We sell crop machinery to farms and spraying contractors through dealers, and they now ask for a drone that sprays. We need an electric agricultural spraying drone that does a tractor sprayer's work on wet, steep or small fields.

1. It carries 50 litres (50 kg) of liquid.
2. It sprays up to 22 litres a minute, with droplet size adjustable in flight.
3. It runs on the battery pack that our dealers already charge: 48.1 V, 20 Ah, 170 A continuous, 350 A for two minutes, 6.7 kg, 139 × 189 mm in plan and 317 mm high. The pack plugs in downward and is swapped by hand.
4. It stays up for at least 5 minutes after a full take-off, with a fifth of the charge left. If any one pack fails, it must still land under control with a full tank.
5. It weighs at most 55 kg with batteries and an empty tank, so that two people can lift it.
6. One person folds it without tools to fit a load space of 1.7 × 1.3 m.
7. The tank and its pumps come off without tools for washing.
8. It refills by hose or can in under a minute. Lumps over 2 mm stay out.
9. It keeps to its row and its height over the crop, and detects obstacles ahead.
10. It withstands pesticide, liquid fertiliser, dust, washing with a hose, and a hard landing on stubble with a full tank.
11. Dealers replace damaged legs and propeller blades with hand tools.
12. We expect to sell 5,000 a year. Factory cost should stay below 5,000 euros without batteries.

# The design

**How heavy, and how hard it pulls**

1. At the brief's limits it takes off at 55 + 50 = 105 kg, so each of four rotors hovers at 105 × 9.81 / 4 = 258 N. I aim for 46 kg dry, or 96 kg at take-off. The structure is sized for 540 N a rotor, twice the hover load, and for a 3 g landing.

2. I choose four rotors. Six of the same total disc area would hover on the same power and might survive a motor failure, but they need two more motors, controllers and folds. The cost aim decides. A failed motor brings this aircraft down. Its flight controller therefore holds it inside a mapped area kept clear of people, with a margin worked out from speed and height; field edges near roads and houses may stay unsprayed.

3. The propellers are 1.40 m across, with over 40 mm between neighbouring tip circles. I estimate 13.5 N m a rotor at 96 kg. Torque and thrust both follow speed squared, so 105 kg needs 14.8 N m. The direct-drive motor gives 15 rated, too close to an estimate to count as shown: hover torque and winding heat have to be measured before release. Its peak is 24, enough to lift 24 / 13.5 × 96 = 171 kg. A gearbox would allow a smaller motor but adds wear and oil.

4. Each rotor leans 6° about its arm. At 96 kg that adds 235 N × sin 6° × 1.03 m = 25 N m of turning moment, nearly twice the torque reaction.

**Batteries above, liquid below**

5. Hover at 105 kg draws about 325 A and spraying 9 A. Two packs in parallel give 340 A. One pack gives 350 A for two minutes, in which it must land. Each pack feeds a distribution board for two arms, and a heavy link joins the boards.

6. The packs stand upright in a ring-shaped frame, and the tank lies crosswise beneath, dipping under them. A tank inside the frame would push the packs outward and could not be lifted off.

7. The frame is one aluminium die casting with 3.5 mm walls. It includes the angled faces for the arms, the battery guides and the threads that a bolted sheet frame would need separate pieces for. It is open below, so a belly plate on 24 M4 screws closes it against twist.

**Arms that fold past a wide tank**

8. The folds are 527 mm up and the tubes reach 548 mm beyond them, so arms folded downward would hit the ground. They fold sideways on upright pins: the front pair 137.5°, the rear pair 122.5°, where clips snap over the front arms.

9. Arms are 50 mm 6061-T6 tube. The inner tube is worst at its root screw holes: 540 N × 795 mm / 3,010 mm³ = 143 MPa, against a yield of about 240. A 1.5 mm wall would reach 184 there, so the inner tube has 2 mm. The outer tube reaches 110 MPa with 1.5 mm.

10. The fold carries 540 N × 0.515 m = 278 N m. Over the 71 mm flange height that is at least 3.9 kN, pulling the joint open at the bottom. A half-ring latch with a 6° wedge grips there, drawn tight by a swing bolt and wing nut. A threaded collar would need a large thread that stays clean in a dusty field.

11. Speed controllers ride on the arms in the rotor wash. Two supply wires and a data pair then cross each fold, not three phase leads.

**A propeller blade that can be moulded**

12. Carbon lay-up would be thinner and stiffer, but 40,000 blades a year and the cost aim favour injection moulding. Glass-filled PBT keeps its stiffness when wet. The blade is thick, so it is moulded in two shots, a spar and then its skin.

13. At 2,800 rpm a blade pulls about 0.35 kg × 0.30 m × (293 rad/s)² = 9 kN. Over some 330 mm² at the root that is 27 MPa before bending. A 10 mm shoulder bolt through a bronze bush carries it and lets the blade fold.

**Liquid in, droplets out**

14. The tank is rotationally moulded HDPE, which resists the chemicals and suits a deep saddle shape at modest tool cost. Its threaded inserts scatter with shrinkage, by about ±2.2 mm over the pump bracket's 171 mm diagonal. That bracket therefore has 7.2 mm holes for M5 screws, under wide washers.

15. Two flexible-impeller pumps give 11 l/min each. Peristaltic pumps of this size give about half. Braided silicone hose holds the pressure and still bends at the fold.

16. Spinning discs set droplet size by speed; nozzles would have to be changed on the ground. The discs hang under the rear rotors.

17. The tank sits on two 20 mm rails between splayed legs. Tank, pumps and liquid are about 57 kg, so at 3 g each rail end takes 57 × 3 × 9.81 / 4 = 420 N, and the rail sees 420 N × 199 mm / 464 mm³ = 180 MPa, against 240. Four toggle latches, rated at 750 N each, join this lower unit to the frame; it hangs about 150 N on each in hover.

**Bought parts**

Motor windings and magnets, bearings, packs and sockets, pumps, flow meter, disc motors, two satellite antennas, forward and downward radars, toggle latches, inserts and screws.

**Making**

- Die-cast A380, machined at seats and threads: frame, arm seats, folds, latches, motor bases and bells, heat sinks. All need draft, and stock on the faces that are machined.
- Sawn 6061 tube, drilled in jigs: arms, legs, rails. The cradle is welded.
- Extruded: motor mounts and rail clamps, which have a constant section.
- Forged: blade clamps.
- Injection moulded: blades, covers, trays, feet, caps.
- Pressed EPDM: bungs and seals, slit to close round finished harnesses.

**Assembly and service**

1. Bolt the inner arms to the frame, then pin on the outer arms.
2. Fit the power boards, antennas and nose.
3. Thread each arm's harness, close its controller and fit its motor.
4. Hang the spray heads, draw in hoses and leads, push in the bungs, then close the belly plate.
5. Build tank, pumps, cradle and legs as one unit, with the hose guard last, and latch it on.
6. Fit panels, handles and caps, then the packs, switched off. Propellers go on last.

For washing, three plugs, two hose unions and four latches free the lower unit. The legs leave with it, so the upper part needs a stand. Legs and blades come off with hex keys and spanners.

**Against the brief**

1. 50 litres: nominal; confirm by filling the first tank.
2. 22 l/min: to be tested with hoses fitted; the pumps are rated for it. Droplet size: adjustable, but missed at full flow. At 16,000 rpm a disc's 0.06 N m handles only 2.4 l/min. At 11 l/min it holds about 3,500 rpm, so fine droplets mean low flow. Question to the buyer before release: will coarse spray do at full flow? Full speed there takes 0.06 × 11 / 2.4 = 0.275 N m a disc, so larger motors; these, and the head shells, leads, plugs and fuses to suit, would have to be worked out. Both discs then draw 2 × 0.275 × 1,676 rad/s / 48 V = 19 A before losses: at 105 kg that passes the packs' continuous rating but not their two-minute one, and the tank lightens by 22 kg a minute.
3. Packs: fit met, 139.8 × 189.8 mm between the guides for 139 × 189. Continuous current not shown: 334 A of 340 is an estimate and assumes even sharing. Measure each pack's current; above 170 A, mass or rotor power must come down.
4. Endurance: 32 Ah / 334 A = 5.7 minutes at 105 kg; to be tested. Landing on one pack: not shown; hover alone takes about 325 of its 350 A, so the current for a controlled descent has to be worked out, then tested.
5. Mass: to be weighed; I aim for 46 kg, but my sum of the pieces is nearer 50.
6. Folding: met, about 1.4 × 1.0 m with blades laid back.
7. Removal without tools: latches and plugs need none; whether the hoses' cap nuts seal when hand-tight is to be tested.
8. Refill: about 44 seconds through one strainer at full head, a little more as the level reaches it, with the other cap off to let air out; to be tested. Lumps: met, 1.5 mm slots.
9. Guidance and the area limit: to be tested.
10. Chemicals and washing: to be tested; the motor windings are varnished but open. Landing: the rails hold at 3 g by calculation if all four feet land together. One side landing first, the legs and their welded sockets have yet to be calculated; the whole landing gear is to be tested. The suction hoses pass about 36 mm above the soles, the delivery hoses little higher, and bare they would touch stubble first. A guard bent from 1.5 mm aluminium sheet shields all four. It hangs from the pump bracket, so it moves with them, and adds about 0.36 kg. Its underside is 27 mm above the soles. At 3 g the rails sink 420 N × (199 mm)² × 545 mm / (6 × 69,000 MPa × 4,640 mm⁴) = 5 mm and the legs an estimated 3 mm, which leaves 19 mm for the tank's own sag. That sag, and the guard on stubble, are to be tested.
11. Field repair: met; two bolts free a leg, one a blade.
12. Cost: not costed; parts and labour have to be added up against the 5,000 euros before release. Four rotors, moulded blades, castings and plain tube serve it.

Other weak spots: the fold fork, at an estimated 144 MPa against a yield of 160, has the thinnest margin in the arm. Its fatigue, and that of the tubes at their notched screw holes, must be worked out before release, and whichever falls short thickened. Blade flutter and fatigue are untested. Before release and before anyone stands near, shielded runs on a stand must rule out both: flutter beyond 2,800 rpm, which takes a stronger motor, and fatigue over many hours and starts. The tank has no baffles, so sloshing needs flight tests. The model still has the lighter disc motors, with their shells, leads, plugs and fuses.

design.py (build123d, millimetres) builds the pieces and their assembly, and ends with product, the parts list, where each made piece names the folder of its shop programs. Its other words: bodies: what moves as one, the first standing still; joins: how the copies of a body hold; joints: a tree, each at 0 in the pose drawn; stops: copies that meet at the end of a range; order: each copy with the way it comes from, and how far; show: about six seconds of the product at work; carries: the load of its use; yearly: how many are made in a year; spec: the ratings, loads, sizes and flows of such a product; drives: what moves each axis; tools: tool points with their payload; balances: it walks, flies, swims or balances; harnesses: wires and cables with their ends, holds and runs, cut to length. Part 1 of 5:

FILE: design.py
"""Four-rotor spraying drone: folding arms, a 50 litre tank and two spinning-disc heads. The nose points to -x."""

import functools
import math

from build123d import *


def sin(a):
    return math.sin(math.radians(a))


def cos(a):
    return math.cos(math.radians(a))


def tan(a):
    return math.tan(math.radians(a))


def corners(x, y):
    return [(x, y), (-x, y), (-x, -y), (x, -y)]


SIDES = (-1, 1)
X, Y, Z = Vector(1, 0, 0), Vector(0, 1, 0), Vector(0, 0, 1)
UP = (Align.CENTER, Align.CENTER, Align.MIN)
DRAFT = 1
PITCH = {3: 0.5, 4: 0.7, 5: 0.8, 6: 1, 8: 1.25, 10: 1.5, 12: 1.5, 20: 1.5}  # ISO metric; M12 and M20 are fine
GASKET, SQUEEZED = 1.5, 1.2  # flat rubber, free and fitted

# Centre frame: a ring-shaped trough round two battery bays, open below
FRAME_L, FRAME_W, FRAME_H, FRAME_Z = 458, 266, 90, 463
FRAME_WALL, SEAT_WALL = 3.5, 9
BAY_X, BAY_L, BAY_W = 73, 141, 193
GUIDE_PLAY, GUIDE_W, GUIDE_XS, GUIDE_Y = 0.4, 7, (-45, 0, 45), 56  # milled ribs guide each battery
FRAME_FINS, FRAME_FIN_PITCH, FRAME_FIN_H = 9, 12, 5
BELLY_T = 1.5
BELLY_Z = FRAME_Z - SQUEEZED - BELLY_T
PANEL_SCREW_X = 76
BELLY_SIDES = [(x, s * 126) for x in (-126, -PANEL_SCREW_X, 0, PANEL_SCREW_X, 126) for s in SIDES]  # the screwed plate shuts the trough against the twist of a turn
BELLY_BAYS = [(s * 150, y) for y in (-20, 0, 20) for s in SIDES]
BELLY_ENDS, BELLY_PAIR = corners(223, 62), 10  # two screws share each of these bosses
BELLY_SCREWS = [*BELLY_SIDES, *BELLY_BAYS, *[(x, y + s * BELLY_PAIR / 2) for x, y in BELLY_ENDS for s in SIDES]]
HOSE_HOLES = [(156.5, s * 61) for s in SIDES]
LEAD_HOLES = [(156.5, -36), (156.5, 36), (208, 0)]
BELLY_DRAINS = corners(210, 32)
SOCKET_X, SOCKET_L, SOCKET_W, SOCKET_H = 168, 20, 60, 27
POWER_X, POWER_Z, POWER_L, POWER_W, POWER_T = 188, 77, 64, 102, 2  # distribution boards
POWER_SCREWS, SOCKET_PINS, SOCKET_PIN_D = corners(27.5, 46.5), [(SOCKET_X - POWER_X, y) for y in (17, -17)], 7
TERMINALS = [*[(x, s * 29) for s in SIDES for x in (-9, 8)], *[(2, s * 9) for s in SIDES]]  # minus and plus of two arms and the link
TERMINAL_D, TERMINAL_H, TERMINAL_HOLE, LUG_T = 12, 9, 8, 1.2
PANEL_L, PANEL_H, PANEL_DEEP, PANEL_Z = 176, 72, 10, 45
PANEL_SCREWS = corners(PANEL_SCREW_X, 24)
HANDLE_Y, HANDLE_W, HANDLE_POSTS = 113, 25, (-128, 102)
HANDLE_TOP = [(-158, 16), (-52, 88), (-26, 88), (218, 34)]
HANDLE_UNDER = [(-140, 0), (-46, 63), (-26, 63), (218, 21)]
ANTENNA_X, ANTENNA_Y, ANTENNA_Z, ANTENNA_D, ANTENNA_H = -155, 152, 551, 32, 129
ANTENNA_SCREWS, ANTENNA_DECK, ANTENNA_EAR = [(0, 10), (0, -10)], 4, 5.6
ANTENNA_FOOT_SCREWS = [(29, -16), (29, -36)]
AERIAL_LEAD = (9.5, 0)  # of the radio dipole in each mast
COAX_HOLE, LEAD_HOLE_D = (-137, 22), 8
TOGGLE_X, TOGGLE_Z, TOGGLE_REACH, TOGGLE_SCREWS = 105, 15, 25, (-11, -36)
CATCH_RIVETS = [(9.5, 7), (9.5, -7)]
BATTERY_L, BATTERY_W, BATTERY_H, BATTERY_Z = 139, 189, 317, 300

# Nose
NOSE_X, NOSE_Z, NOSE_L, NOSE_W, NOSE_RIM, NOSE_SLOPE, NOSE_COVER_H = -267, 476, 156, 138, 83, 13, 19
NOSE_WALL = 2.5
NOSE_FLUTES, NOSE_FLUTE_X, NOSE_FLUTE_L = (14, 26, 38, 50), -16, 84
NOSE_STEP = FRAME_Z + FRAME_H - NOSE_Z
NOSE_SCREWS = [(x, s * y) for x, y in ((52, 28), (68, 12)) for s in SIDES]
NOSE_COVER_SCREWS = corners(67, 58)
NOSE_CABLE_Z, NOSE_CABLE_D, NOSE_BOLTS = 502, 25, [(s * 28, 510) for s in SIDES]
GEL_D, GEL_H = 8, 14  # gel mounts keep the rotors' shaking from the inertial sensors
FLIGHT_X, FLIGHT_Z, FLIGHT_L, FLIGHT_W, FLIGHT_T = -14, NOSE_WALL + GEL_H, 92, 100, 1.6
FLIGHT_SCREWS = corners(41.5, 45.5)
RADAR_D, RADAR_L, RADAR_OUT, RADAR_Z, RADAR_SHEET = 68, 140, 42, 31, 2
RADAR_SCREWS, RADAR_BRACKET_SCREWS = (-12, 12), [(s * 40, 0) for s in SIDES]
RADAR_LEAD, PLUG_HOLE = (0, 8), 12  # passes a JST PH 4
ALTIMETER_X, ALTIMETER_SCREWS, ALTIMETER_LEAD = -42, (-18, 18), -23

# Arms: x along the arm, z up
ARM_ROOT, ARM_ANGLE, ARM_RISE, ARM_ROLL = (190, 101, 513), 50, 2.5, 6
ARM_D, INNER_WALL, OUTER_WALL = 50, 2, 1.5
ARM_BORE = ARM_D + 0.2  # with the bond line
FOLD_AT, MOTOR_AT = 320, 515  # root to fold, fold to motor
SEAT_L, SEAT_T, SEAT_BOLTS, SEAT_PEG = 56, 8.5, corners(29, 27), 40
BUNG_L, BUNG_LIP, SEAT_DRAIN, DRAIN_D = 10, 2, 14, 4
BUNG_BORES = {"supply": (11, 14), "hose": (-4.5, 10), "lead": (-16, 4)}  # height and size
PEG_Z = 32  # face under the screws that clock a tube
FOLD_PIN_Y, FOLD_PIN_D, FOLD_EYE = 40, 8, 10
FOLD_RANGES = (137.5, 126)  # front, rear; the rear stop keeps the spray head off the tank
STOW_FOLDS = (FOLD_RANGES[0], 2 * (180 - ARM_ANGLE) - FOLD_RANGES[0])  # a rear arm lies along the folded front arm
FOLD_FLANGE_D, FOLD_FLANGE_T, FOLD_FLAT, FOLD_D = 74, 9, 35.5, 59
STOP_X, STOP_R = -24, 5  # where the knuckle's noses land on the fork
FORK_L, FORK_SEAT, FORK_PEG, FORK_GAP, FORK_CROWN = 85, 30, 58, 16.2, 25
KNUCKLE_L, KNUCKLE_SEAT, KNUCKLE_PEG, KNUCKLE_H = 52, 7, 38, 15
LATCH_Z, LATCH_W, LATCH_RANGE, LATCH_WEDGE, LATCH_TAKE_UP = 43, 28, 100, 6, 2
CLEVIS_W, CLEVIS_SLOT, CLEVIS_EYE, CLEVIS_BRIDGE, LATCH_WASHER = 16, 7.4, 6.8, (7.6, 2), 0.5
SWING_D, SWING_L, SWING_DIP, SWING_SEAT, SWING_TURNS = 6, 40, 15, 24, 5  # a swing bolt with a wing nut draws the latch tight
CLIP_X, CLIP_W, CLIP_Y, CLIP_WALL, CLIP_WRAP, CLIP_STRUT, CLIP_BOLT = -45, 22, 95.4, 5, 13, 9, 35
REST_W, CLIP_RING = 14, 3.5
MOUNT_L, MOUNT_W, MOUNT_TOP, MOUNT_EAR, MOUNT_RING, MOUNT_SLIT = 66, 86, 38, 7.5, 28.5, 3
MOUNT_BOLTS, MOUNT_BOLT_Z = (-18, 18), -40
MOTOR_BOLTS = corners(21, 36)
ARM_CAP_W, ARM_CAP_H, ARM_CAP_DEEP, ARM_CAP_SCREWS = 58, 76, 28, [(19, 27), (-19, 27)]
ARM_CAP_GROOVES = (-8, 8)

# Speed controllers
ESC_X, ESC_L, ESC_W, ESC_LOW, ESC_HIGH = -158, 136, 88, -14, 43
ESC_WALL = 2.5
ESC_SCREWS = corners(62, 38)
ESC_FINS, ESC_FIN_PITCH, ESC_FIN_H, ESC_LID_T = 9, 7.5, 10, 3.5
ESC_BOARD_L, ESC_BOARD_W, ESC_BOARD_T, ESC_BOARD_NOTCH = 128, 78, 2, 7.5
ESC_PAD_T, ESC_PAD_GAP = 2, 1.6  # the gap pad, free and fitted
ESC_BOARD_SCREWS = [(x, s * y) for x, y in ((-59.5, 26), (-12, 34.5), (46, 34.5)) for s in SIDES]
ESC_RIBS = (-44, -30, 30, 44)
ESC_CABLE_X, ESC_CABLE_D, PHASE_PITCH, PHASE_Z, PHASE_MOUTH = -40, 25, 10, 36, 9
SUPPLY_TIE, SUPPLY_TIE_ANGLE = -80, 14  # two holes under the arm take a cable tie
SUPPLY_PADS, PHASE_PADS, WIRE_HOLE = [(ESC_CABLE_X, s * 5) for s in SIDES], [(49, k * PHASE_PITCH) for k in (-1, 0, 1)], 5.2

# Motors: z from the mount's top
MOTOR_D, STATOR_D, STACK_Z, STACK_H = 147, 136, 45, 27
STATOR_SLOTS, MAGNETS, MAGNET_SEAT = 36, 42, 143
STATOR_BORE, STATOR_Z, STATOR_SCREWS, GUARD_SCREWS = 42, 46, corners(21, 21), corners(36, 20)
BASE_L, NECK_H, BEARING_Z = 60, 70, (14, 60)
BEARING_BORE, BEARING_D, BEARING_W = 17, 35, 10  # 6003
JOURNAL, BEARING_SEAT = BEARING_BORE + 0.005, BEARING_D - 0.01  # k5 in the upper bearing, M7 round the lower one
SLIP_JOURNAL, FLOATING_SEAT = BEARING_BORE - 0.01, BEARING_D + 0.015  # g5 in the lower bearing, H7 round the upper one
WAVE_H, WAVE_T = 1.7, 0.4  # a wave washer under the floating ring preloads both bearings with 60 N
GUARD_Z, GUARD_H, BELL_Z, BELL_TOP, HUB_TOP = 34, 10, 73, 80, 92
HUB_BORE, HUB_SCREWS, SPOKES = 16, corners(9, 19), 6

# Propellers
BLADE_X, CLAMP_T, CLAMP_PILLAR, CLAMP_W = 38, 7, 17, 54
ROOT_T, ROOT_D, WASHER_T, BLADE_RANGE = 14, 40, 1, 100
BLADE_PIN, BLADE_BUSH = 10, 16
BLADE_SHIM = 1  # it keeps the bolt's shoulder off the nut's washer, so that the nut squeezes the clamp on the blade
BLADE_BORE = BLADE_BUSH - 0.06  # tight on the bush
SPAR_SHARE, SPAR_ROWS, SPAR_EYE = 0.42, 8, 34  # its share of the thickness, the rows that it reaches and its eye
GATE_FLAT = 0.2  # where the runner is cut from a blade's root
STOW_BLADE, STOW_TURNS = 90, (-22, 22)
BLADE_Z = HUB_TOP + CLAMP_T + WASHER_T + ROOT_T / 2
CLAMP_TOP = 2 * BLADE_Z - HUB_TOP
# distance from the pivot, chord, chord ahead of the pitch axis, pitch angle (15 inches a turn), thickness, rise, share of the chord at which it is thickest
BLADE_ROWS = [(8, 32, 16, 0, 11.4, 0, 0.45), (36, 34, 17, 2, 11.4, 0.3, 0.45), (70, 50, 21, 11, 11.5, 1.7, 0.3), (110, 74, 27, 17, 11, 3.5, 0.25), (155, 90, 31, 17, 10.5, 6, 0.25),
              (230, 91, 31, 12.7, 9.5, 11, 0.25), (325, 82, 28, 9.5, 8, 18, 0.25), (430, 70, 24, 7.4, 6.5, 26, 0.25), (540, 56, 19, 6, 5, 36, 0.25),
              (615, 44, 14, 5.3, 3.6, 43, 0.25), (660, 32, 6, 5, 2.6, 47, 0.25)]

# Cradle and legs
CRADLE_X, CRADLE_Y, CRADLE_BOX, CRADLE_WALL = 181, 118, 30, 2
PAD_D, PAD_T, PAD_SQUEEZE = 14, 2, 0.5  # rubber pads keep the toggle latches taut
CRADLE_TOP = BELLY_Z - PAD_T + PAD_SQUEEZE
LEG_TOP, LEG_SPLAY, LEG_D, LEG_WALL = (179, 106, CRADLE_TOP - CRADLE_BOX), 26, 30, 1.5
FOOT_D, FOOT_L, FOOT_BARREL, FOOT_SOCKET, FOOT_BOLTS = 37, 120, 27, 92, (42, 76)
LEG_L = (LEG_TOP[2] - FOOT_D / 2) / cos(LEG_SPLAY)  # from the foot's middle to the cradle
LEG_RAKE = math.degrees(math.asin(sin(LEG_SPLAY) * sin(45)))  # of rail and foot against the leg's square
LEG_FROM, LEG_TO = 22, 447
LEG_SOCKET_D, LEG_SOCKET_WALL, LEG_SOCKET_L, LEG_SOCKET_BOLT = 35, 2.3, 90, 55
RAIL_Z, RAIL_D, RAIL_WALL, RAIL_GAP, RAIL_BOLT = 195, 20, 2, 23, 36
RAIL_AT = (RAIL_Z - FOOT_D / 2) / cos(LEG_SPLAY)
RAIL_X, RAIL_Y = (v + (LEG_TOP[2] - RAIL_Z) * tan(LEG_SPLAY) * sin(45) for v in LEG_TOP[:2])
RAIL_CLAMP_FROM, RAIL_CLAMP_TO, RAIL_CLAMP_BOLT = -12, 26, 6
SADDLE_L, SADDLE_SCREWS = 100, corners(35, 19)
SADDLE_HOLE = 6.6  # wide, as each tank shrinks differently

# Tank
TANK_END_Y, TANK_END_R, TANK_HALF, TANK_EDGE, TANK_BLEND, TANK_STEP, TANK_FLOOR_SLOPE = 300, 165, 224, 10, 5, 8, 5
TANK_WALL = 3
TANK_WAIST, TANK_SHOULDER, TANK_DECK, TANK_PAD, TANK_BACK = 256, 424, 380, 160, 217
TANK_SADDLE, TANK_SADDLE_W = 294, 200
TANK_DIMPLE_Z, TANK_DIMPLE_R, TANK_DIMPLE_DEEP = 330, 8, 2.5
FILLER_Y, FILLER_D, FILLER_MOUTH, FILLER_TOP, FILLER_PITCH = 326, 180, 134, 414, 8
NECK_D, NECK_PLAY, CAP_LUGS, CAP_LUG_ANGLE = 168, 1.2, 4, 24  # the play on each side allows for the shrinkage of the tank
THREAD_Z, THREAD_ENDS = -17, (-270, 390)  # in degrees from where the thread is at THREAD_Z
CAP_D, CAP_H, CAP_RIBS, VENT_HOLE = 190, 30, 12, 12
VENT_PORTS, VENT_STEM, VENT_GAP = [(10.5 * cos(a), 10.5 * sin(a)) for a in range(0, 360, 60)], 6, 1
OUTLET_AT, OUTLET_DIP, OUTLET_BARB = (-44, 0, 92), 25, 11.5
LEVEL_AT = (178, 0, TANK_SADDLE)
OUTLET_D, LEVEL_D, FITTING_L, FITTING_RING, FITTING_R = 20, 12, 10, 2.5, 2  # they screw into heat-set rings
INSERT_D, INSERT_L, INSERT_R, INSERT_HEAD = 9, 11, 3, 1
INSERT_POCKET, INSERT_TIGHT = INSERT_L + 1, 0.04  # room for the melt under a heat-set insert; its body's grip on each side
TANK_WASHER_T = 1  # washers cover the wide holes and slots of what is screwed to the tank

# Pumps, meter and spray box
PUMP_X, PUMP_Y, PUMP_Z, PUMP_PORT, PUMP_MOUTH = 104, 42, 118, 20, 26
PUMP_SCREWS, PUMP_VANES = (10, 70), 8
PUMP_BRACKET_T, PUMP_SPACER, PUMP_BRACKET_SCREWS = 2, 7, [(x, s * 80) for x in (114, 174) for s in SIDES]
PUMP_BRACKET_HOLE, PUMP_SPACER_D = 7.2, 12  # wide, as each tank shrinks differently
PUMP_BRACKET_W, CLINCH_HOLE = 220, 5.4
HOSE_GUARD_T, HOSE_GUARD_Z, HOSE_GUARD_HALF = 1.5, 27, 91.5  # it keeps stubble off the hoses under the tank
HOSE_GUARD_SCREWS = [(x, s * 102) for x in (114, 174) for s in SIDES]
METER_Z, METER_Y, METER_SCREWS = 276, 72, (-45, 45)
METER_INSERT_D, METER_WASHER_T = 8, 0.8  # M4 screws float in the meter's holes, as each tank shrinks differently
BOX_Z, BOX_L, BOX_W, BOX_H, BOX_WALL, BOX_EARS = 202, 104, 66, 22, 2, (-60, 60)
BOX_SLOT_L, BOX_SLOT_W = 7.5, 5.5  # in both ears, as each tank shrinks differently
BOX_SCREWS = corners(47.5, 28.5)
SPRAY_L, SPRAY_W, SPRAY_T, SPRAY_Z, SPRAY_SCREWS = 84, 56, 1.6, 10, [(37.5, 0), (-37.5, 0)]
BOX_PORTS = {"left head": (-30, 1), "supply": (-13, 1), "meter": (3, 1), "level": (17, 1), "right head": (30, 1), "left pump": (-22, -1), "right pump": (22, -1)}
SPRAY_PLUG_Y, SPRAY_LANDS, SPRAY_LAND_HOLE = 11, [(BOX_PORTS["supply"][0] + s * 2.2, 13) for s in SIDES], 1.9
BOX_PORT_Z, BOX_LEAD_D = 15, {"supply": 6, "meter": 3.3, "level": 2.9}  # the other leads are 4.1 across
BOX_NETS = {"left head": ["AUX1", "GND", "HEAD1"], "supply": ["SPRAY", "GND", "CAN_H", "CAN_L"], "meter": ["+5V", "GND", "FLOW1", "FLOW2"], "level": ["+5V", "GND", "LEVEL"],
            "right head": ["AUX2", "GND", "HEAD2"], "left pump": ["AUX3", "GND", "PUMP1"], "right pump": ["AUX4", "GND", "PUMP2"]}

# Drop tubes and spray heads: z along the tube, from the mount's clamp screws
LANCE_LEAN, LANCE_D, LANCE_WALL, LANCE_TOP, LANCE_END = 7, 24, 1.5, -56, -222
HOLDER_T, HOLDER_EYE, HOLDER_END, HOLDER_BOLT, HEAD_BOLT = 7, -33, -92, -76, -208
HEAD_TOP, HEAD_END, HEAD_D, HEAD_MOTOR_D, HEAD_SCREW = -196, -294, 42, 36, -284
PIPE_Y, PIPE_D, PIPE_WALL, PIPE_TOP, PIPE_FEED, PIPE_BEND, PIPE_R, PIPE_TAIL = 30, 8, 1, -244, 42, 45, 16, 14
UNION_H, HEAD_RIBS = 18, 4
HEAD_LEAD_Y, LANCE_LEAD, LANCE_TIE = 6, -104, -150
DISC_D, DISC_Z, DISC_RIBS = 60, -318, 18


def on(at, way):
    """A place whose z points along way."""
    return Plane(Vector(at), z_dir=way).location


def circle(plane, d, *at):
    with BuildSketch(plane) as sketch:
        with Locations(*(at or [(0, 0)])):
            Circle(d / 2)
    return sketch.sketch


def oblong(plane, length, width, r, *at):
    with BuildSketch(plane) as sketch:
        with Locations(*(at or [(0, 0)])):
            RectangleRounded(length, width, r) if r else Rectangle(length, width)
    return sketch.sketch


def outline(plane, points):
    """A polygon; a third number rounds that corner."""
    with BuildSketch(plane) as sketch:
        Polygon(*[p[:2] for p in points], align=None)
        for p in points:
            if len(p) > 2:
                fillet(sketch.vertices().sort_by_distance((*p[:2], 0))[0], p[2])
    return sketch.sketch


def symmetric(points):
    return points + [(-p[0], *p[1:]) for p in reversed(points) if p[0]]


def belt(plane, wheels):
    """The outline of a belt that runs anticlockwise round wheels (x, y, radius)."""
    ways = []
    for a, b in zip(wheels, wheels[1:] + wheels[:1]):
        ways.append(math.degrees(math.atan2(b[1] - a[1], b[0] - a[0]) - math.acos((a[2] - b[2]) / math.dist(a[:2], b[:2]))))

    def rim(wheel, angle):
        return (wheel[0] + wheel[2] * cos(angle), wheel[1] + wheel[2] * sin(angle))

    with BuildSketch(plane) as sketch:
        with BuildLine():
            for k, wheel in enumerate(wheels):
                ThreePointArc(rim(wheel, ways[k - 1]), rim(wheel, ways[k - 1] + (ways[k] - ways[k - 1]) % 360 / 2), rim(wheel, ways[k]))
                Line(rim(wheel, ways[k]), rim(wheels[(k + 1) % len(wheels)], ways[k]))
        make_face()
    return sketch.sketch


def level(z):
    return Plane.XY.offset(z)


def turned(points, mode=Mode.ADD, at=Location()):
    """Revolves a profile of (radius, z) about the z of at."""
    plane = Plane(at)
    revolve(outline(Plane(plane.origin, plane.x_dir, -plane.y_dir), points), Axis(plane.origin, plane.z_dir), mode=mode)


def posts(feet, way, d, high, mode=Mode.ADD, draft=DRAFT):
    """Drafted bosses or cored holes, d across at their feet."""
    with Locations(*[on(foot, way) for foot in feet]):
        Cone(d / 2, d / 2 - high * tan(draft), high, align=UP, mode=mode)


def rods(feet, way, d, high, mode=Mode.ADD):
    with Locations(*[on(foot, way) for foot in feet]):
        Cylinder(d / 2, high, align=UP, mode=mode)


def holes(mouths, way, d, deep, tap=0, ream=False):
    """Drilled holes. deep: to the drill's tip; tap: the length of the thread."""
    return [dict(at=Vector(at), way=Vector(way), d=d, deep=deep, tap=tap, ream=ream) for at in mouths]


def drill(wanted):
    tools = []
    for h in wanted:
        core = (h["d"] - PITCH[h["d"]] if h["tap"] else h["d"]) / 2
        thread = [(h["d"] / 2, 0), (h["d"] / 2, h["tap"]), (core, h["tap"])] if h["tap"] else [(core, 0)]
        with BuildPart() as tool:
            turned([(0, 0), *thread, (core, h["deep"] - core / tan(59)), (0, h["deep"])], at=on(h["at"], h["way"]))
        tools.append(tool.part)
    add(tools, mode=Mode.SUBTRACT)


def cross_holes(stations, way, d, across):
    """Holes right through something that is across wide."""
    return holes([Vector(at) - Vector(way) * (across / 2) for at in stations], way, d, across + d)


def peg_holes(x):
    """Two M5 screws, above and below, clock a bonded tube."""
    return [h for s in SIDES for h in holes([(x, 0, s * PEG_Z)], -s * Z, 5, 15, tap=11)]


def tube(way, d, wall, start, end):
    rods([Vector(way) * start], way, d, end - start)
    rods([Vector(way) * start], way, d - 2 * wall, end - start, Mode.SUBTRACT)


def comb_notch(wall, size, grow=0.0):
    """A notch in a wall's rim; on the plane wall, y points up from the rim."""
    half, deep = size[0] + grow, size[1] + grow
    return outline(wall, [(half + deep * tan(5), 0), (-half - deep * tan(5), 0), (-half, -deep, 2), (half, -deep, 2)])


def comb_room(place, size, wall):
    with BuildPart() as room:
        extrude(comb_notch(Plane(place * Pos(0, 0.3, 0.5)), (size[0], size[1] + 0.3)), -wall - 1)
    return room.part


def make_comb(size, wall, bores):  # a knife slit to each bore lets a lead lift out with its plug; the slits aren't drawn
    with BuildPart() as comb:
        extrude(comb_notch(Plane.XY, size, 0.6), -wall)
        for z in (0, -wall - 1):
            extrude(comb_notch(level(z), size, 1.9), 1)
        for x, y, d in bores:
            rods([(x, y, 1)], -Z, d, wall + 2, Mode.SUBTRACT)
    return comb.part


# Places. Arms and legs count front left, front right, rear left, rear right.
QUARTERS = [(-1, -1), (-1, 1), (1, -1), (1, 1)]
QUARTER_NAMES = ["front left", "front right", "rear left", "rear right"]
HANDS = [sx * sy for sx, sy in QUARTERS]  # 1: the rotor turns, and the arm folds, anticlockwise
HEADINGS = [math.degrees(math.atan2(sy * sin(ARM_ANGLE), sx * cos(ARM_ANGLE))) for sx, sy in QUARTERS]
PROPELLER_ANGLES = [128, 12, 25, 144]
ROOTS = [Pos(sx * ARM_ROOT[0], sy * ARM_ROOT[1], ARM_ROOT[2]) * Rot(0, 0, a) * Rot(0, -ARM_RISE, 0) for (sx, sy), a in zip(QUARTERS, HEADINGS)]
FRAME = Pos(0, 0, FRAME_Z)
FRAME_ROOTS = [FRAME.inverse() * root for root in ROOTS]
FLANKS = [Plane((0, s * FRAME_W / 2, 0), (-s, 0, 0), (0, s * cos(DRAFT), sin(DRAFT))).location for s in SIDES]  # the frame's side walls; y up
NOSE_FRONT = Plane((-NOSE_L / 2, 0, 0), -Y, (-cos(DRAFT), 0, -sin(DRAFT))).location * Pos(0, RADAR_Z, 0)
SADDLES = [Pos(0, s * RAIL_Y, RAIL_Z) * Rot(s * TANK_FLOOR_SLOPE, 0, 0) for s in SIDES]
OUTLET = Plane(OUTLET_AT, Y, (cos(OUTLET_DIP), 0, -sin(OUTLET_DIP))).location
BACK = Plane((TANK_BACK + INSERT_HEAD, 0, 0), Y, X).location  # the inserts on the tank's rear wall; y up


def point(place, *at):
    return (place * Pos(*at)).position


def toward(place, *way):
    return point(place, *way) - place.position


# ---------------------------------------------------------------- centre frame
@functools.cache
def frame_body(wall=0.0, seat_wall=0.0):
    with BuildPart() as body:
        extrude(oblong(Plane.XY, FRAME_L - 2 * wall, FRAME_W - 2 * wall, 0), FRAME_H - wall, taper=DRAFT)
        for root in FRAME_ROOTS:
            split(bisect_by=Plane(point(root, -seat_wall, 0, 0), z_dir=toward(root, 1, 0, 0)), keep=Keep.BOTTOM)
        fillet([e for e in body.edges() if e.bounding_box().size.Z > 1], 10 - wall)
        fillet(body.edges().group_by(Axis.Z)[-1], 5 - wall)
    return body.part


@functools.cache
def frame_bay_block(wall):
    with BuildPart() as block:
        grow = 2 * (wall + FRAME_H * tan(DRAFT))
        extrude(oblong(level(FRAME_H), 2 * BAY_X + BAY_L + grow, BAY_W + grow, 10 + grow / 2), -FRAME_H, taper=DRAFT)
    return block.part


FRAME_BOARD_BOSSES = [(s * (POWER_X + x), y) for s in SIDES for x, y in POWER_SCREWS]
FRAME_HANDLE_BOSSES = [(x, s * HANDLE_Y) for s in SIDES for x in HANDLE_POSTS]
FRAME_NOSE_BOSSES = [(NOSE_X + x, y) for x, y in NOSE_SCREWS]
FRAME_HOLES = [
    *holes([(x, y, -SQUEEZED) for x, y in BELLY_SCREWS], Z, 4, 15, tap=11),
    *holes([(x, y, POWER_Z) for x, y in FRAME_BOARD_BOSSES], Z, 3, 10.5, tap=8),
    *holes([(x, y, FRAME_H) for x, y in FRAME_HANDLE_BOSSES], -Z, 6, 20, tap=15),
    *holes([(x, y, FRAME_H) for x, y in FRAME_NOSE_BOSSES], -Z, 4, 14, tap=11),
    *holes([(-FRAME_L / 2, 0, NOSE_CABLE_Z - FRAME_Z)], X, NOSE_CABLE_D, 14),
    *holes([(-FRAME_L / 2, y, z - FRAME_Z) for y, z in NOSE_BOLTS], X, 5.5, 8),
    *[h for root in FRAME_ROOTS for h in holes([point(root, 0, y, z) for y, z in SEAT_BOLTS], toward(root, -1, 0, 0), 6.6, SEAT_WALL + 2.5)],
    *[h for s, flank in zip(SIDES, FLANKS) for h in (
        *holes([point(flank, x, y, 0) for x, y in (
            *[(x, PANEL_Z + y) for x, y in PANEL_SCREWS],
            *[(t * TOGGLE_X, TOGGLE_Z - y) for t in SIDES for y in TOGGLE_SCREWS],
            *[(-s * (ANTENNA_X + x), ANTENNA_Z - FRAME_Z + y) for x, y in ANTENNA_FOOT_SCREWS])], toward(flank, 0, 0, -1), 4, 17, tap=13.5),
        *holes([point(flank, -s * COAX_HOLE[0], COAX_HOLE[1], 0)], toward(flank, 0, 0, -1), LEAD_HOLE_D, 8))],
]


def bay_guides():
    """As cast: drafted like the walls, with stock on their faces."""
    length, width = BATTERY_L + 2 * GUIDE_PLAY, BATTERY_W + 2 * GUIDE_PLAY
    with BuildPart() as guides:
        with BuildSketch():
            with Locations(*[(x, 0) for x in GUIDE_XS]):
                Rectangle(GUIDE_W, BAY_W + 6)
        extrude(amount=FRAME_H, taper=0.8)
        extrude(oblong(Plane.XY, BAY_L + 6, GUIDE_W, 0, (0, GUIDE_Y), (0, -GUIDE_Y)), FRAME_H, taper=0.8)
        extrude(oblong(level(FRAME_H), length - 1, width - 1, 0), -FRAME_H, taper=0.6, mode=Mode.SUBTRACT)
    return guides.part


def belly_bosses(top):
    """Each grows out of its nearest wall."""
    with BuildPart() as bosses:
        for places, (u, v), half in ((BELLY_SIDES, (0, 1), 5), (BELLY_BAYS, (-1, 0), 5), (BELLY_ENDS, (1, 0), 5 + BELLY_PAIR / 2)):
            for x, y in places:
                extrude(outline(Plane((x, y, top), (u * x, v * y, 0), -Z), [(-5, -half, 4.5), (5.1, -half), (5.1, half), (-5, half, 4.5)]), top, taper=0.55)
        add(frame_body(1, 1), mode=Mode.INTERSECT)
    return bosses.part


def frame_casting():
    ceiling = FRAME_H - FRAME_WALL
    with BuildPart() as frame:
        add(frame_body())
        add(frame_body(FRAME_WALL, SEAT_WALL), mode=Mode.SUBTRACT)
        add(frame_bay_block(FRAME_WALL))
        grow = 2 * FRAME_H * tan(0.8)
        extrude(oblong(level(FRAME_H), BAY_L + grow, BAY_W + grow, 10 + grow / 2, (BAY_X, 0), (-BAY_X, 0)), -FRAME_H, taper=0.8, mode=Mode.SUBTRACT)
        with Locations((BAY_X, 0), (-BAY_X, 0)):
            add(bay_guides())
        with BuildSketch():  # cooling fins on the rear wall
            with Locations((FRAME_L / 2 + FRAME_FIN_H, 0)):
                with GridLocations(0, FRAME_FIN_PITCH, 1, FRAME_FINS):
                    Rectangle(FRAME_FIN_H + 3, 4, align=(Align.MAX, Align.CENTER))
        extrude(amount=FRAME_H - 10, taper=0.7)
        add(belly_bosses(ceiling + 0.5))
        posts(BELLY_SCREWS, -Z, 7.6, SQUEEZED, draft=5)  # the plate comes home on these
        posts([(x, y, ceiling) for x, y in FRAME_BOARD_BOSSES], -Z, 7.5, ceiling - POWER_Z, draft=2)
        posts([(x, y, ceiling) for x, y in FRAME_NOSE_BOSSES], -Z, 8.5, 5, draft=2)
        posts([(x, y, ceiling) for x, y in FRAME_HANDLE_BOSSES], -Z, 13, 9, draft=2)
        posts([(x, y, FRAME_H) for x, y in FRAME_HANDLE_BOSSES], -Z, 4.6, 10, Mode.SUBTRACT, 2)
        # ribs behind the side walls take the threads of panels and latches
        ribs = [t * x for t in SIDES for x in (PANEL_SCREW_X, TOGGLE_X)]
        extrude(oblong(level(ceiling + 0.5), 7.6, 8, 2, *[(x, s * 127.2) for x in ribs for s in SIDES]), -70, taper=0.6)
        extrude(oblong(level(FRAME_H), SOCKET_L + 1, SOCKET_W + 1, 4, (SOCKET_X, 0), (-SOCKET_X, 0)), -FRAME_WALL, taper=3, mode=Mode.SUBTRACT)
    return frame.part


def make_frame():
    with BuildPart() as frame:
        add(frame_casting())
        for root in FRAME_ROOTS:
            rods([point(root, 1, 0, 0)], toward(root, -1, 0, 0), ARM_BORE, SEAT_WALL + 2, Mode.SUBTRACT)
        extrude(oblong(Plane.XY, BATTERY_L + 2 * GUIDE_PLAY, BATTERY_W + 2 * GUIDE_PLAY, 12, (BAY_X, 0), (-BAY_X, 0)), FRAME_H, mode=Mode.SUBTRACT)
        drill(FRAME_HOLES)
    return frame.part


def belly_outline(inset=0.0):
    with BuildSketch() as sketch:
        add(frame_body().faces().sort_by(Axis.Z)[0])
        if inset:
            offset(amount=-inset)
    return sketch.sketch


def make_belly_plate():
    with BuildPart() as plate:
        extrude(belly_outline(), BELLY_T)
        extrude(oblong(Plane.XY, 2 * BAY_X + BAY_L, BAY_W + 2, 10), BELLY_T, mode=Mode.SUBTRACT)
        for d, places in ((4.5, BELLY_SCREWS), (14, HOSE_HOLES), (LEAD_HOLE_D, LEAD_HOLES), (DRAIN_D, BELLY_DRAINS)):
            extrude(circle(Plane.XY, d, *places), BELLY_T, mode=Mode.SUBTRACT)
        for width, way, places in ((9, -1, HOSE_HOLES), (4.5, -1, LEAD_HOLES[:2]), (5.5, 1, LEAD_HOLES[2:])):  # hoses and leads slip in sideways, their plugs on
            extrude(oblong(Plane.XY, 30, width, 0, *[(x + way * 15, y) for x, y in places]), BELLY_T, mode=Mode.SUBTRACT)
    return plate.part


def make_belly_gasket():  # knife slits lead to the holes of hoses and leads; they aren't drawn
    with BuildPart() as gasket:
        extrude(belly_outline(), GASKET)
        extrude(oblong(Plane.XY, 2 * BAY_X + BAY_L, BAY_W + 2, 10), GASKET, mode=Mode.SUBTRACT)
        for d, places in ((7.8, BELLY_SCREWS), (19, HOSE_HOLES), (13, LEAD_HOLES), (2 * DRAIN_D, BELLY_DRAINS)):
            extrude(circle(Plane.XY, d, *places), GASKET, mode=Mode.SUBTRACT)
    return gasket.part


def make_socket_collar():  # stretched round the battery socket
    with BuildPart() as collar:
        extrude(oblong(Plane.XY, SOCKET_L + 5.6, SOCKET_W + 5.6, 6), GASKET)
        extrude(oblong(Plane.XY, SOCKET_L - 0.8, SOCKET_W - 0.8, 3.1), GASKET, mode=Mode.SUBTRACT)
    return collar.part


def panel_body(wall=0.0):
    with BuildPart() as body:
        extrude(oblong(Plane.XY, PANEL_L - 2 * wall, PANEL_H - 2 * wall, 9 - wall), PANEL_DEEP - wall, taper=12)
        fillet(body.edges().group_by(Axis.Z)[-1], 3 - wall)
        extrude(oblong(level(PANEL_DEEP - wall), 124 + wall, 46 + wall, 8), -2, taper=40, mode=Mode.SUBTRACT)  # sunk field
    return body.part


def make_side_panel():
    with BuildPart() as panel:
        add(panel_body())
        add(panel_body(2.2), mode=Mode.SUBTRACT)
        posts([(x, y, PANEL_DEEP - 1) for x, y in PANEL_SCREWS], -Z, 13, PANEL_DEEP - 1)
        posts([(x, y, PANEL_DEEP) for x, y in PANEL_SCREWS], -Z, 9, PANEL_DEEP - 3, Mode.SUBTRACT)
        rods(PANEL_SCREWS, Z, 4.5, 3, Mode.SUBTRACT)
    return panel.part


def handle_body(wall=0.0):
    (x0, z0), (x1, z1), (x2, z2), (x3, z3) = HANDLE_TOP
    with BuildPart() as body:
        extrude(oblong(level(-10), x3 - x0 - 2 * wall, HANDLE_W + 2 - 2 * wall, 11 - wall, ((x0 + x3) / 2, 0)), 110, taper=0.8)
        roof = [(x0, -10), (x0, z0 - 1.2 * wall), (x1 + 0.3 * wall, z1 - wall, 30 - wall), (x2, z2 - wall, 60 - wall), (x3, z3 - wall), (x3, -10)]
        extrude(outline(Plane.XZ, roof), HANDLE_W, both=True, mode=Mode.INTERSECT)
        top = [f for f in body.faces() if f.normal_at().Z > 0.5]
        fillet([e for f in top for e in f.edges() if sum(e in g.edges() for g in top) == 1], 7.5 - wall)
    return body.part


def handle_grip_room():
    with BuildPart() as room:
        extrude(outline(Plane.XZ, [(-300, -40), (-300, 0), *HANDLE_UNDER, (300, HANDLE_UNDER[-1][1]), (300, -40)]), 100, both=True)
    return room.part


def handle_posts():
    with BuildPart() as legs:
        posts([(x, 0, 0) for x in HANDLE_POSTS], Z, 21.5, 70, draft=-0.6)
        add(handle_body(1), mode=Mode.INTERSECT)
    return legs.part


def make_handle():
    with BuildPart() as handle:
        add(handle_body())
        add(handle_body(3), mode=Mode.SUBTRACT)
        add(handle_grip_room(), mode=Mode.SUBTRACT)
        add(handle_posts())
        posts([(x, 0, 3) for x in HANDLE_POSTS], Z, 15.5, 80, Mode.SUBTRACT, -0.8)
        rods([(x, 0, 0) for x in HANDLE_POSTS], Z, 6.6, 3, Mode.SUBTRACT)
    return handle.part


ANTENNA_FOOT_H = 44
ANTENNA_FOOT_BACK = ANTENNA_Y - FRAME_W / 2 + (ANTENNA_Z - FRAME_Z) * tan(DRAFT)


def antenna_foot_holes(s):
    return holes([(x, -s * ANTENNA_FOOT_BACK, z + 0.1) for x, z in ANTENNA_FOOT_SCREWS], s * Y, 4.8, 8)


def make_antenna_foot(s=-1):
    with BuildPart() as foot:
        r, back, wall = 18.5, ANTENNA_FOOT_BACK, 2.8
        extrude(outline(Plane.XY, [(-r, -r, r - 1), (r, -r, r - 1), (r, back - ANTENNA_EAR, 1), (37, back - ANTENNA_EAR, 1.5), (37, back, 1.5), (-r, back, 4)]), -ANTENNA_FOOT_H, taper=DRAFT)
        r, back = r - wall, back - wall
        extrude(outline(level(-ANTENNA_FOOT_H), [(-r, -r, r - 1), (r, -r, r - 1), (r, back, 1.5), (-r, back, 1.5)]), ANTENNA_FOOT_H - ANTENNA_DECK, taper=0.6, mode=Mode.SUBTRACT)
        rods([(0, 0, 0)], -Z, 10, ANTENNA_DECK, Mode.SUBTRACT)
        rods(ANTENNA_SCREWS, -Z, 3.4, ANTENNA_DECK, Mode.SUBTRACT)
        rods([AERIAL_LEAD], -Z, 5, ANTENNA_DECK, Mode.SUBTRACT)
        drill(antenna_foot_holes(-1))
        if s > 0:
            mirror(about=Plane.XZ, mode=Mode.REPLACE)
    return foot.part


# ---------------------------------------------------------------- nose
def nose_rim(above=0.0):
    return Plane((0, 0, NOSE_RIM + above), (cos(NOSE_SLOPE), 0, sin(NOSE_SLOPE)), (-sin(NOSE_SLOPE), 0, cos(NOSE_SLOPE)))


def nose_boss_top(x):
    return round(NOSE_RIM + x * tan(NOSE_SLOPE) - 3)


def nose_body(wall=0.0):
    step = -FRAME_L / 2 - NOSE_X + (NOSE_Z - FRAME_Z) * tan(DRAFT) - wall
    with BuildPart() as body:
        loft([oblong(level(z), NOSE_L + 2 * (z * tan(DRAFT) - wall), NOSE_W + 2 * (z * tan(DRAFT) - wall), 9 - wall) for z in (wall, 130)])
        fillet(body.edges().group_by(Axis.Z)[0], 6 - wall)
        extrude(outline(Plane.XZ, [(step, 0), (step + NOSE_STEP * tan(DRAFT), NOSE_STEP + wall), (100, NOSE_STEP + wall), (100, 0)]), 100, both=True, mode=Mode.SUBTRACT)
    return body.part


NOSE_FRONT_HOLES = holes([point(NOSE_FRONT, x, y, 1) for x, y in RADAR_BRACKET_SCREWS], X, 5.5, 7) + holes([point(NOSE_FRONT, *RADAR_LEAD, 1)], X, PLUG_HOLE, 9)
NOSE_BACK_HOLES = holes([(42, 0, NOSE_CABLE_Z - NOSE_Z)], -X, NOSE_CABLE_D, 14.5) + holes([(42, y, z - NOSE_Z) for y, z in NOSE_BOLTS], -X, 5.5, 8.5)


def nose_flutes(s, reach=2):
    with BuildPart() as flutes:
        for z in NOSE_FLUTES:
            floor = Plane((NOSE_FLUTE_X, s * (NOSE_W / 2 + z * tan(DRAFT) - 0.7), z), X, s * Y)
            extrude(oblong(floor, NOSE_FLUTE_L, 6, 2.5), reach)
    return flutes.part


def make_nose_housing():
    with BuildPart() as nose:
        add(nose_body())
        add(nose_body(NOSE_WALL), mode=Mode.SUBTRACT)
        split(bisect_by=nose_rim(), keep=Keep.BOTTOM)
        for x, y in NOSE_COVER_SCREWS:
            top, foot = nose_boss_top(x), (NOSE_STEP if x > 0 else 0) + 1
            posts([(x, y, top)], -Z, 7.5, top - foot, draft=-DRAFT)
            posts([(x, y, top)], -Z, 2.8, 12, Mode.SUBTRACT, 0.5)
            if x < 0:
                posts([(x, y, 0)], Z, 5.2, top - 14, Mode.SUBTRACT)
        rods([(FLIGHT_X + x, y, 0) for x, y in FLIGHT_SCREWS], Z, 3.4, NOSE_WALL, Mode.SUBTRACT)
        add([nose_flutes(s) for s in SIDES], mode=Mode.SUBTRACT)
        rods([(x, y, NOSE_STEP) for x, y in NOSE_SCREWS], Z, 4.5, NOSE_WALL, Mode.SUBTRACT)
        rods([(ALTIMETER_X, y, 0) for y in ALTIMETER_SCREWS], Z, 3.4, NOSE_WALL, Mode.SUBTRACT)
        rods([(ALTIMETER_X + ALTIMETER_LEAD, 14, 0)], Z, PLUG_HOLE, NOSE_WALL, Mode.SUBTRACT)
        drill(NOSE_FRONT_HOLES + NOSE_BACK_HOLES)
    return nose.part


NOSE_SEAL = SQUEEZED / cos(NOSE_SLOPE)


def nose_cover_body(wall=0.0):
    with BuildPart() as body:
        extrude(oblong(level(55), NOSE_L + 4 - 2 * wall, NOSE_W + 4 - 2 * wall, 10 - wall), 80, taper=DRAFT)
        split(bisect_by=nose_rim(NOSE_COVER_H - wall), keep=Keep.BOTTOM)
        fillet(body.faces().sort_by(Axis.Z)[-1].edges(), 6 - wall)
    return body.part


def nose_cover_wells():
    with BuildPart() as wells:
        posts([(x, y, nose_boss_top(x)) for x, y in NOSE_COVER_SCREWS], Z, 12, 30, draft=-DRAFT)
        add(nose_cover_body(1), mode=Mode.INTERSECT)
    return wells.part


def make_nose_cover():
    with BuildPart() as cover:
        add(nose_cover_body())
        add(nose_cover_body(NOSE_WALL), mode=Mode.SUBTRACT)
        split(bisect_by=nose_rim(NOSE_SEAL), keep=Keep.TOP)
        add(nose_cover_wells())
        posts([(x, y, nose_boss_top(x) + 2.5) for x, y in NOSE_COVER_SCREWS], Z, 7.6, 30, Mode.SUBTRACT, -DRAFT)
        rods([(x, y, nose_boss_top(x)) for x, y in NOSE_COVER_SCREWS], Z, 3.9, 2.5, Mode.SUBTRACT)
    return cover.part


def make_nose_gasket():
    length, width = round((NOSE_L + 3) / cos(NOSE_SLOPE)), NOSE_W + 3
    with BuildPart() as gasket:
        extrude(oblong(Plane.XY, length, width, 9), GASKET)
        extrude(oblong(Plane.XY, length - 8, width - 8, 5), GASKET, mode=Mode.SUBTRACT)
    return gasket.part


RADAR_BRACKET_W = 52


def make_radar_bracket():
    t, half = RADAR_SHEET, RADAR_L / 2
    with BuildPart() as bracket:
        extrude(outline(Plane.XZ, symmetric([(0, 0), (half + t, 0, 2 * t), (half + t, 80), (half, 80), (half, t, t), (0, t)])), RADAR_BRACKET_W / 2, both=True)
        extrude(belt(Plane.YZ, [(0, -10, RADAR_BRACKET_W / 2), (0, RADAR_OUT, RADAR_BRACKET_W / 2)]), RADAR_L, both=True, mode=Mode.INTERSECT)
        rods([(-RADAR_L, y, RADAR_OUT) for y in RADAR_SCREWS], X, 4.5, 2 * RADAR_L, Mode.SUBTRACT)
        rods(RADAR_BRACKET_SCREWS, Z, 5.5, t, Mode.SUBTRACT)
        rods([RADAR_LEAD], Z, PLUG_HOLE, t, Mode.SUBTRACT)
    return bracket.part


# ---------------------------------------------------------------- arms and folds
ALONG_ARM = Plane((0, 0, 0), Y, X).location


def tube_seat(mouth, floor):
    """The bored seat of an arm tube, with its lead-in."""
    r, lead = ARM_BORE / 2, math.copysign(0.6, floor - mouth)
    turned([(0, mouth), (r + 0.6, mouth), (r, mouth + lead), (r, floor), (0, floor)], Mode.SUBTRACT, ALONG_ARM)


def peg_rib(start, end, peg):
    """Ribs above and below a socket; PEG_Z high at the screws."""
    extrude(oblong(Plane.YZ.offset(start), 9.5 + 2 * abs(peg - start) * tan(DRAFT), 2 * (PEG_Z - 0.05 + abs(peg - start) * tan(DRAFT)), 2), end - start, taper=DRAFT)


SEAT_HOLES = peg_holes(SEAT_PEG) + holes([(SEAT_DRAIN, 0, -PEG_Z - 1)], Z, DRAIN_D, 12)


def arm_seat_casting():
    with BuildPart() as seat:
        extrude(oblong(Plane.YZ, 75, 71, 8), SEAT_T, taper=3)
        turned([(0, SEAT_T), (32, SEAT_T), (31, SEAT_T + 1.5), (FOLD_D / 2 - 0.8, SEAT_L), (0, SEAT_L)], at=ALONG_ARM)
        peg_rib(SEAT_T, SEAT_L, SEAT_PEG)
        turned([(0, 0), (24.6, 0), (24, SEAT_L / 2), (24.6, SEAT_L), (0, SEAT_L)], Mode.SUBTRACT, ALONG_ARM)
        posts([(0, y, z) for y, z in SEAT_BOLTS], X, 7.2, SEAT_T, Mode.SUBTRACT, 2)
    return seat.part


def make_arm_seat():
    with BuildPart() as seat:
        add(arm_seat_casting())
        tube_seat(SEAT_L, 0)
        drill(SEAT_HOLES)
    return seat.part

INNER_ARM_ENDS = (-SEAT_WALL, FOLD_AT - FORK_SEAT)
INNER_ARM_HOLES = [*[h for s in SIDES for h in holes([(x, 0, s * ARM_D / 2) for x in (SEAT_PEG, FOLD_AT - FORK_PEG)], -s * Z, 5.1, 6)],
                   *holes([(SEAT_DRAIN, 0, -ARM_D / 2)], Z, DRAIN_D, 6)]


def make_inner_arm():
    with BuildPart() as arm:
        tube(X, ARM_D, INNER_WALL, *INNER_ARM_ENDS)
        drill(INNER_ARM_HOLES)
    return arm.part


def make_arm_bung(*passes):  # a knife slit to each bore lets it close round a finished harness; the slits aren't drawn
    """Shuts the arm's bore off from the frame, and holds the wires off the tube's end."""
    r = ARM_D / 2 - INNER_WALL + 0.3
    with BuildPart() as bung:
        turned([(0, -BUNG_LIP), (ARM_D / 2 - 0.3, -BUNG_LIP), (ARM_D / 2 - 0.3, 0), (r, 0), (r - 0.1, BUNG_L - 2), (r - 1.3, BUNG_L), (0, BUNG_L)])
        for name in passes:
            high, d = BUNG_BORES[name]
            rods([(0, high, -BUNG_LIP)], Z, d, BUNG_L + BUNG_LIP, Mode.SUBTRACT)
    return bung.part


FORK_HOLES = peg_holes(-FORK_PEG) + holes([(0, FOLD_PIN_Y, FORK_CROWN)], -Z, FOLD_PIN_D, 2 * FORK_CROWN + 6, ream=True)
FORK_SIDE, FOLD_GATE = FOLD_PIN_Y - FOLD_EYE - 0.5, 1.1 - FOLD_FLANGE_D / 2


def flange_back(y):
    return FOLD_FLANGE_T - abs(y) * tan(LATCH_WEDGE)


def fold_flange(way):
    """Flattened toward the hinge, under both clevises, and a little at the gate; its back is a wedge."""
    with BuildPart() as flange:
        with BuildSketch(Plane.YZ):
            Circle(FOLD_FLANGE_D / 2)
            with Locations(((FORK_SIDE + FOLD_GATE) / 2, 0)):
                Rectangle(FORK_SIDE - FOLD_GATE, 2 * FOLD_FLAT, mode=Mode.INTERSECT)
        extrude(amount=way * (FOLD_FLANGE_T + 1), taper=2)
        extrude(outline(Plane.XY, [(0, 40), (0, -40), *[(way * flange_back(y), y) for y in (-40, 0, 40)]]), 40, both=True, mode=Mode.INTERSECT)
    return flange.part


def fork_lugs():
    rise = tan(DRAFT)
    with BuildPart() as lugs:
        extrude(outline(Plane.XY, [(0, 12), (0, FOLD_PIN_Y), (-4.9, FOLD_PIN_Y + 8.5), (-62, 14)]), FORK_CROWN + 1)
        rods([(0, FOLD_PIN_Y)], Z, 2 * FOLD_EYE, FORK_CROWN + 1)
        side = [(0, FORK_GAP), (20, FORK_GAP + 20 * rise), (20, FORK_CROWN - 20 * rise), (0, FORK_CROWN), (-80, FORK_CROWN - 80 * rise), (-80, FORK_GAP + 80 * rise)]
        extrude(outline(Plane.XZ, side), 60, both=True, mode=Mode.INTERSECT)
        mirror(about=Plane.XY)
    return lugs.part


def fold_fork_casting():
    with BuildPart() as fork:
        add(fold_flange(-1))
        extrude(oblong(Plane.YZ, 8, 2 * KNUCKLE_H, 0.8, (FORK_SIDE - 4, 0)), STOP_X - 5, taper=DRAFT)  # the pad that the knuckle stops on
        posts([(0, 0, 0)], -X, FOLD_D - 0.4, FORK_L)
        peg_rib(0, -FORK_L, -FORK_PEG)
        add(fork_lugs())
        turned([(0, 0), (27, 0), (25.4, -2), (24.8, 4 - FORK_SEAT), (23, 2 - FORK_SEAT), (22.9, -FORK_SEAT - 0.5), (23.8, -FORK_SEAT - 0.5), (24.75, -FORK_L), (0, -FORK_L)], Mode.SUBTRACT, ALONG_ARM)
    return fork.part


def make_fold_fork():
    with BuildPart() as fork:
        add(fold_fork_casting())
        tube_seat(-FORK_L, -FORK_SEAT)
        drill(FORK_HOLES)
    return fork.part


KNUCKLE_HOLES = [*peg_holes(KNUCKLE_PEG), *holes([(0, FOLD_PIN_Y, KNUCKLE_H)], -Z, 10, 2 * KNUCKLE_H + 6, ream=True),
                 *holes([(-CLEVIS_W / 2, 0, s * LATCH_Z) for s in SIDES], X, 6, CLEVIS_W + 4, ream=True)]


def on_bridge(r):
    """The angle at which a bar on a clevis pin, 2 r thick, lands on the clevis's bridge."""
    y, z = CLEVIS_BRIDGE
    return math.degrees(math.atan2(z, y) + math.asin(r / math.hypot(y, z)))


def clevis_slot(s):
    spread = 2 * 50 * tan(0.55)
    with BuildPart() as slot:
        extrude(oblong(level(s * (FOLD_FLAT + 49.5)), CLEVIS_SLOT - 0.05 + spread, 2 * CLEVIS_BRIDGE[0] + spread, 0), -s * 50, taper=0.55)
    return slot.part


def clevises():
    """The latch turns in whichever is on top, the swing bolt in the other."""
    low, high, back = FOLD_FLAT + 0.6, LATCH_Z + CLEVIS_BRIDGE[1], CLEVIS_BRIDGE[0] + 6
    with BuildPart() as pair:
        with BuildSketch(Plane.YZ):
            add(circle(Plane.XY, 2 * CLEVIS_EYE, (0, LATCH_Z)))
            add(outline(Plane.XY, [(-3, low), (back, low), (back, high, 2), (-3, high)]))
        extrude(amount=-CLEVIS_W / 2, taper=1.5)
        with BuildSketch(Plane.YZ):
            add(circle(Plane.XY, 2 * CLEVIS_EYE, (0, LATCH_Z)))
            add(outline(Plane.XY, [(-6, 26), (back, 26), (back, high, 2), (-6, high)]))
        extrude(amount=CLEVIS_W / 2, taper=1.5)
        add(clevis_slot(1), mode=Mode.SUBTRACT)
        mirror(about=Plane.XY)
    return pair.part


def knuckle_nose(stop):
    pin = Y * FOLD_PIN_Y
    return pin + (Vector(STOP_X, FORK_SIDE + STOP_X * tan(DRAFT) + STOP_R) - pin).rotate(Axis.Z, -stop)


def knuckle_web_slabs():
    with BuildPart() as slabs:
        extrude(oblong(Plane.YZ, 160, 6, 0, *[(0, s * (KNUCKLE_H - 4)) for s in SIDES]), 40, both=True, taper=1.5)
    return slabs.part


def fold_knuckle_casting(stop):
    nose = knuckle_nose(stop)
    with BuildPart() as knuckle:
        # two webs carry the eye; their noses meet the fork's pad when the arm is folded
        extrude(belt(Plane.XY, [(0, FOLD_PIN_Y, FOLD_EYE - 0.5), (30, 22, 4), (nose.X, nose.Y, STOP_R)]), KNUCKLE_H, both=True)
        extrude(outline(Plane.XY, [(0, 10), (30, 10), (30, 22), (0, FOLD_PIN_Y)]), KNUCKLE_H, both=True)
        add(knuckle_web_slabs(), mode=Mode.INTERSECT)
        rods([(0, FOLD_PIN_Y, -KNUCKLE_H)], Z, 2 * FOLD_EYE, 2 * KNUCKLE_H)
        add(fold_flange(1))
        extrude(oblong(Plane.YZ, 10, 2 * KNUCKLE_H - 8, 0, (FORK_SIDE, 0)), 6, taper=2)
        posts([(0, 0, 0)], X, FOLD_D - 0.4, KNUCKLE_L)
        peg_rib(0, KNUCKLE_L, KNUCKLE_PEG)
        add(clevises())
        turned([(0, 0), (26.5, 0), (24.6, 2), (23.4, KNUCKLE_SEAT + 0.5), (23.95, KNUCKLE_SEAT + 0.5), (24.75, KNUCKLE_L), (0, KNUCKLE_L)], Mode.SUBTRACT, ALONG_ARM)
        for s in SIDES:
            posts([(0, FOLD_PIN_Y, s * KNUCKLE_H)], -s * Z, 9.2, KNUCKLE_H, Mode.SUBTRACT, 1.5)
    return knuckle.part


def make_fold_knuckle(stop):
    with BuildPart() as knuckle:
        add(fold_knuckle_casting(stop))
        tube_seat(KNUCKLE_L, KNUCKLE_SEAT)
        drill(KNUCKLE_HOLES)
    return knuckle.part


PIN_R, PIN_HEAD, PIN_HEAD_H, PIN_GROOVE, PIN_GROOVE_D, PIN_GROOVE_W, PIN_L = 3.97, 13, 3, 2 * FORK_CROWN + 0.3, 7, 0.95, 2 * FORK_CROWN + 4
PIN_PROFILE = [(0, PIN_HEAD_H), (PIN_HEAD / 2 - 0.8, PIN_HEAD_H), (PIN_HEAD / 2, PIN_HEAD_H - 0.8), (PIN_HEAD / 2, 0), (PIN_R, 0), (PIN_R, 0.6 - PIN_L), (PIN_R - 0.6, -PIN_L), (0, -PIN_L)]


def make_fold_pin():
    with BuildPart() as pin:
        turned(PIN_PROFILE)
        turned([(PIN_GROOVE_D / 2, -PIN_GROOVE), (5, -PIN_GROOVE), (5, -PIN_GROOVE - PIN_GROOVE_W), (PIN_GROOVE_D / 2, -PIN_GROOVE - PIN_GROOVE_W)], Mode.SUBTRACT)  # DIN 6799 7
    return pin.part


LATCH_TONGUE, LATCH_END, LATCH_LUG = CLEVIS_SLOT - 2 * LATCH_WASHER, -10, 17
LATCH_IN, LATCH_CHEEK = FOLD_FLANGE_D / 2 + LATCH_TAKE_UP, FOLD_D / 2 + LATCH_TAKE_UP
LATCH_OUT, LATCH_FLOOR, LATCH_RELIEF = LATCH_IN + 7, FOLD_FLAT + 1.3, 0.6
LATCH_GRIP, LATCH_FLARE = -20, 1  # the wedge flares toward the ring's lower end, so that the end carries no load
LATCH_HOLES = holes([(-LATCH_TONGUE / 2, 0, LATCH_Z)], X, 6.1, LATCH_TONGUE + 4)
SWING = Pos(0, 0, -LATCH_Z) * Rot(90 + SWING_DIP, 0, 0)  # z along the swing bolt, y toward the arm
SWING_RANGE = round(180 - SWING_DIP - on_bridge(SWING_D / 2))


def latch_tongue():
    heel = LATCH_RANGE + on_bridge(2.5)
    with BuildSketch(Plane.YZ) as tongue:
        add(belt(Plane.XY, [(0, LATCH_Z, 6), (LATCH_END - 2, 41, 3)]))
        add(belt(Plane.XY, [(0, LATCH_Z, 2.5), (9 * cos(heel), LATCH_Z + 9 * sin(heel), 2.5)]))  # the heel stops it when open
    return tongue.sketch


def latch_channel(play=0.0, low=-LATCH_FLOOR):
    """A wedge like the two flanges, open toward +y."""
    r = LATCH_IN + 1
    with BuildPart() as channel:
        extrude(outline(level(low), symmetric([(flange_back(0) + play, 0), (flange_back(r) + play, -r)])), LATCH_FLOOR - low, dir=Z)
        rods([(-LATCH_W, 0, 0)], X, 2 * LATCH_IN, 2 * LATCH_W, Mode.INTERSECT)
    return channel.part


def latch_flare():
    with BuildPart() as flare:
        extrude(outline(level(-LATCH_FLOOR), symmetric([(flange_back(0) + LATCH_FLARE, 0), (flange_back(LATCH_GRIP), LATCH_GRIP)])), LATCH_FLOOR, dir=Z)
        rods([(-LATCH_W, 0, 0)], X, 2 * LATCH_IN, 2 * LATCH_W, Mode.INTERSECT)
    return flare.part


def latch_slot():
    """The swing bolt lies in it."""
    with BuildPart() as slot:
        extrude(outline(Plane(SWING), symmetric([(3.3, SWING_D / 2), (3.3 + 20 * tan(DRAFT), SWING_D / 2 - 20)])), SWING_L, dir=toward(SWING, *Z))
    return slot.part


def fold_latch_casting():
    lug = [(7, SWING_SEAT - 6.5), (-9.5, SWING_SEAT - 6.5, 3), (-9.5, SWING_SEAT + 2.5, 1), (-6.5, SWING_SEAT + 2.5), (-6.5, SWING_SEAT), (14, SWING_SEAT)]  # its lip keeps the wing nut from swinging out
    with BuildPart() as latch:
        half = [(LATCH_OUT - 0.3, LATCH_W / 2 - 4), (LATCH_OUT - 4, LATCH_W / 2), (LATCH_CHEEK + 0.4, LATCH_W / 2)]
        turned([(LATCH_OUT, 0), *half, (LATCH_CHEEK, 0), *[(r, -x) for r, x in reversed(half)]], at=ALONG_ARM)
        extrude(oblong(Plane.YZ, 80, 120, 0, (LATCH_END - 40, 0)), LATCH_W, both=True, taper=1.5, mode=Mode.INTERSECT)
        add(latch_channel(), mode=Mode.SUBTRACT)
        mouth = [e for e in latch.edges() if e.length > 20 and abs((e @ 0.5).X) < FOLD_FLANGE_T and math.hypot((e @ 0.5).Y, (e @ 0.5).Z) < LATCH_CHEEK + 1]
        chamfer(mouth, 1.5)  # lead-in
        add(latch_channel(LATCH_RELIEF, 0), mode=Mode.SUBTRACT)  # it grips in its lower half, where the thrust parts the flanges
        add(latch_flare(), mode=Mode.SUBTRACT)
        extrude(outline(Plane(SWING * ALONG_ARM), lug), LATCH_LUG / 2, both=True, taper=1.5)
        extrude(latch_tongue(), LATCH_TONGUE / 2, both=True, taper=1.5)
        extrude(outline(Plane.YZ, [(3 - LATCH_OUT, -7), (3 - LATCH_OUT, -1.5), (-62, 2.2, 1), (-62, -2.2, 1)]), LATCH_W / 2 - 4.5, both=True, taper=1.5)  # finger tab
        add(latch_slot(), mode=Mode.SUBTRACT)
    return latch.part


def make_fold_latch():
    with BuildPart() as latch:
        add(fold_latch_casting())
        drill(LATCH_HOLES)
    return latch.part


OUTER_ARM_ENDS = (KNUCKLE_SEAT - MOTOR_AT, MOUNT_L / 2)
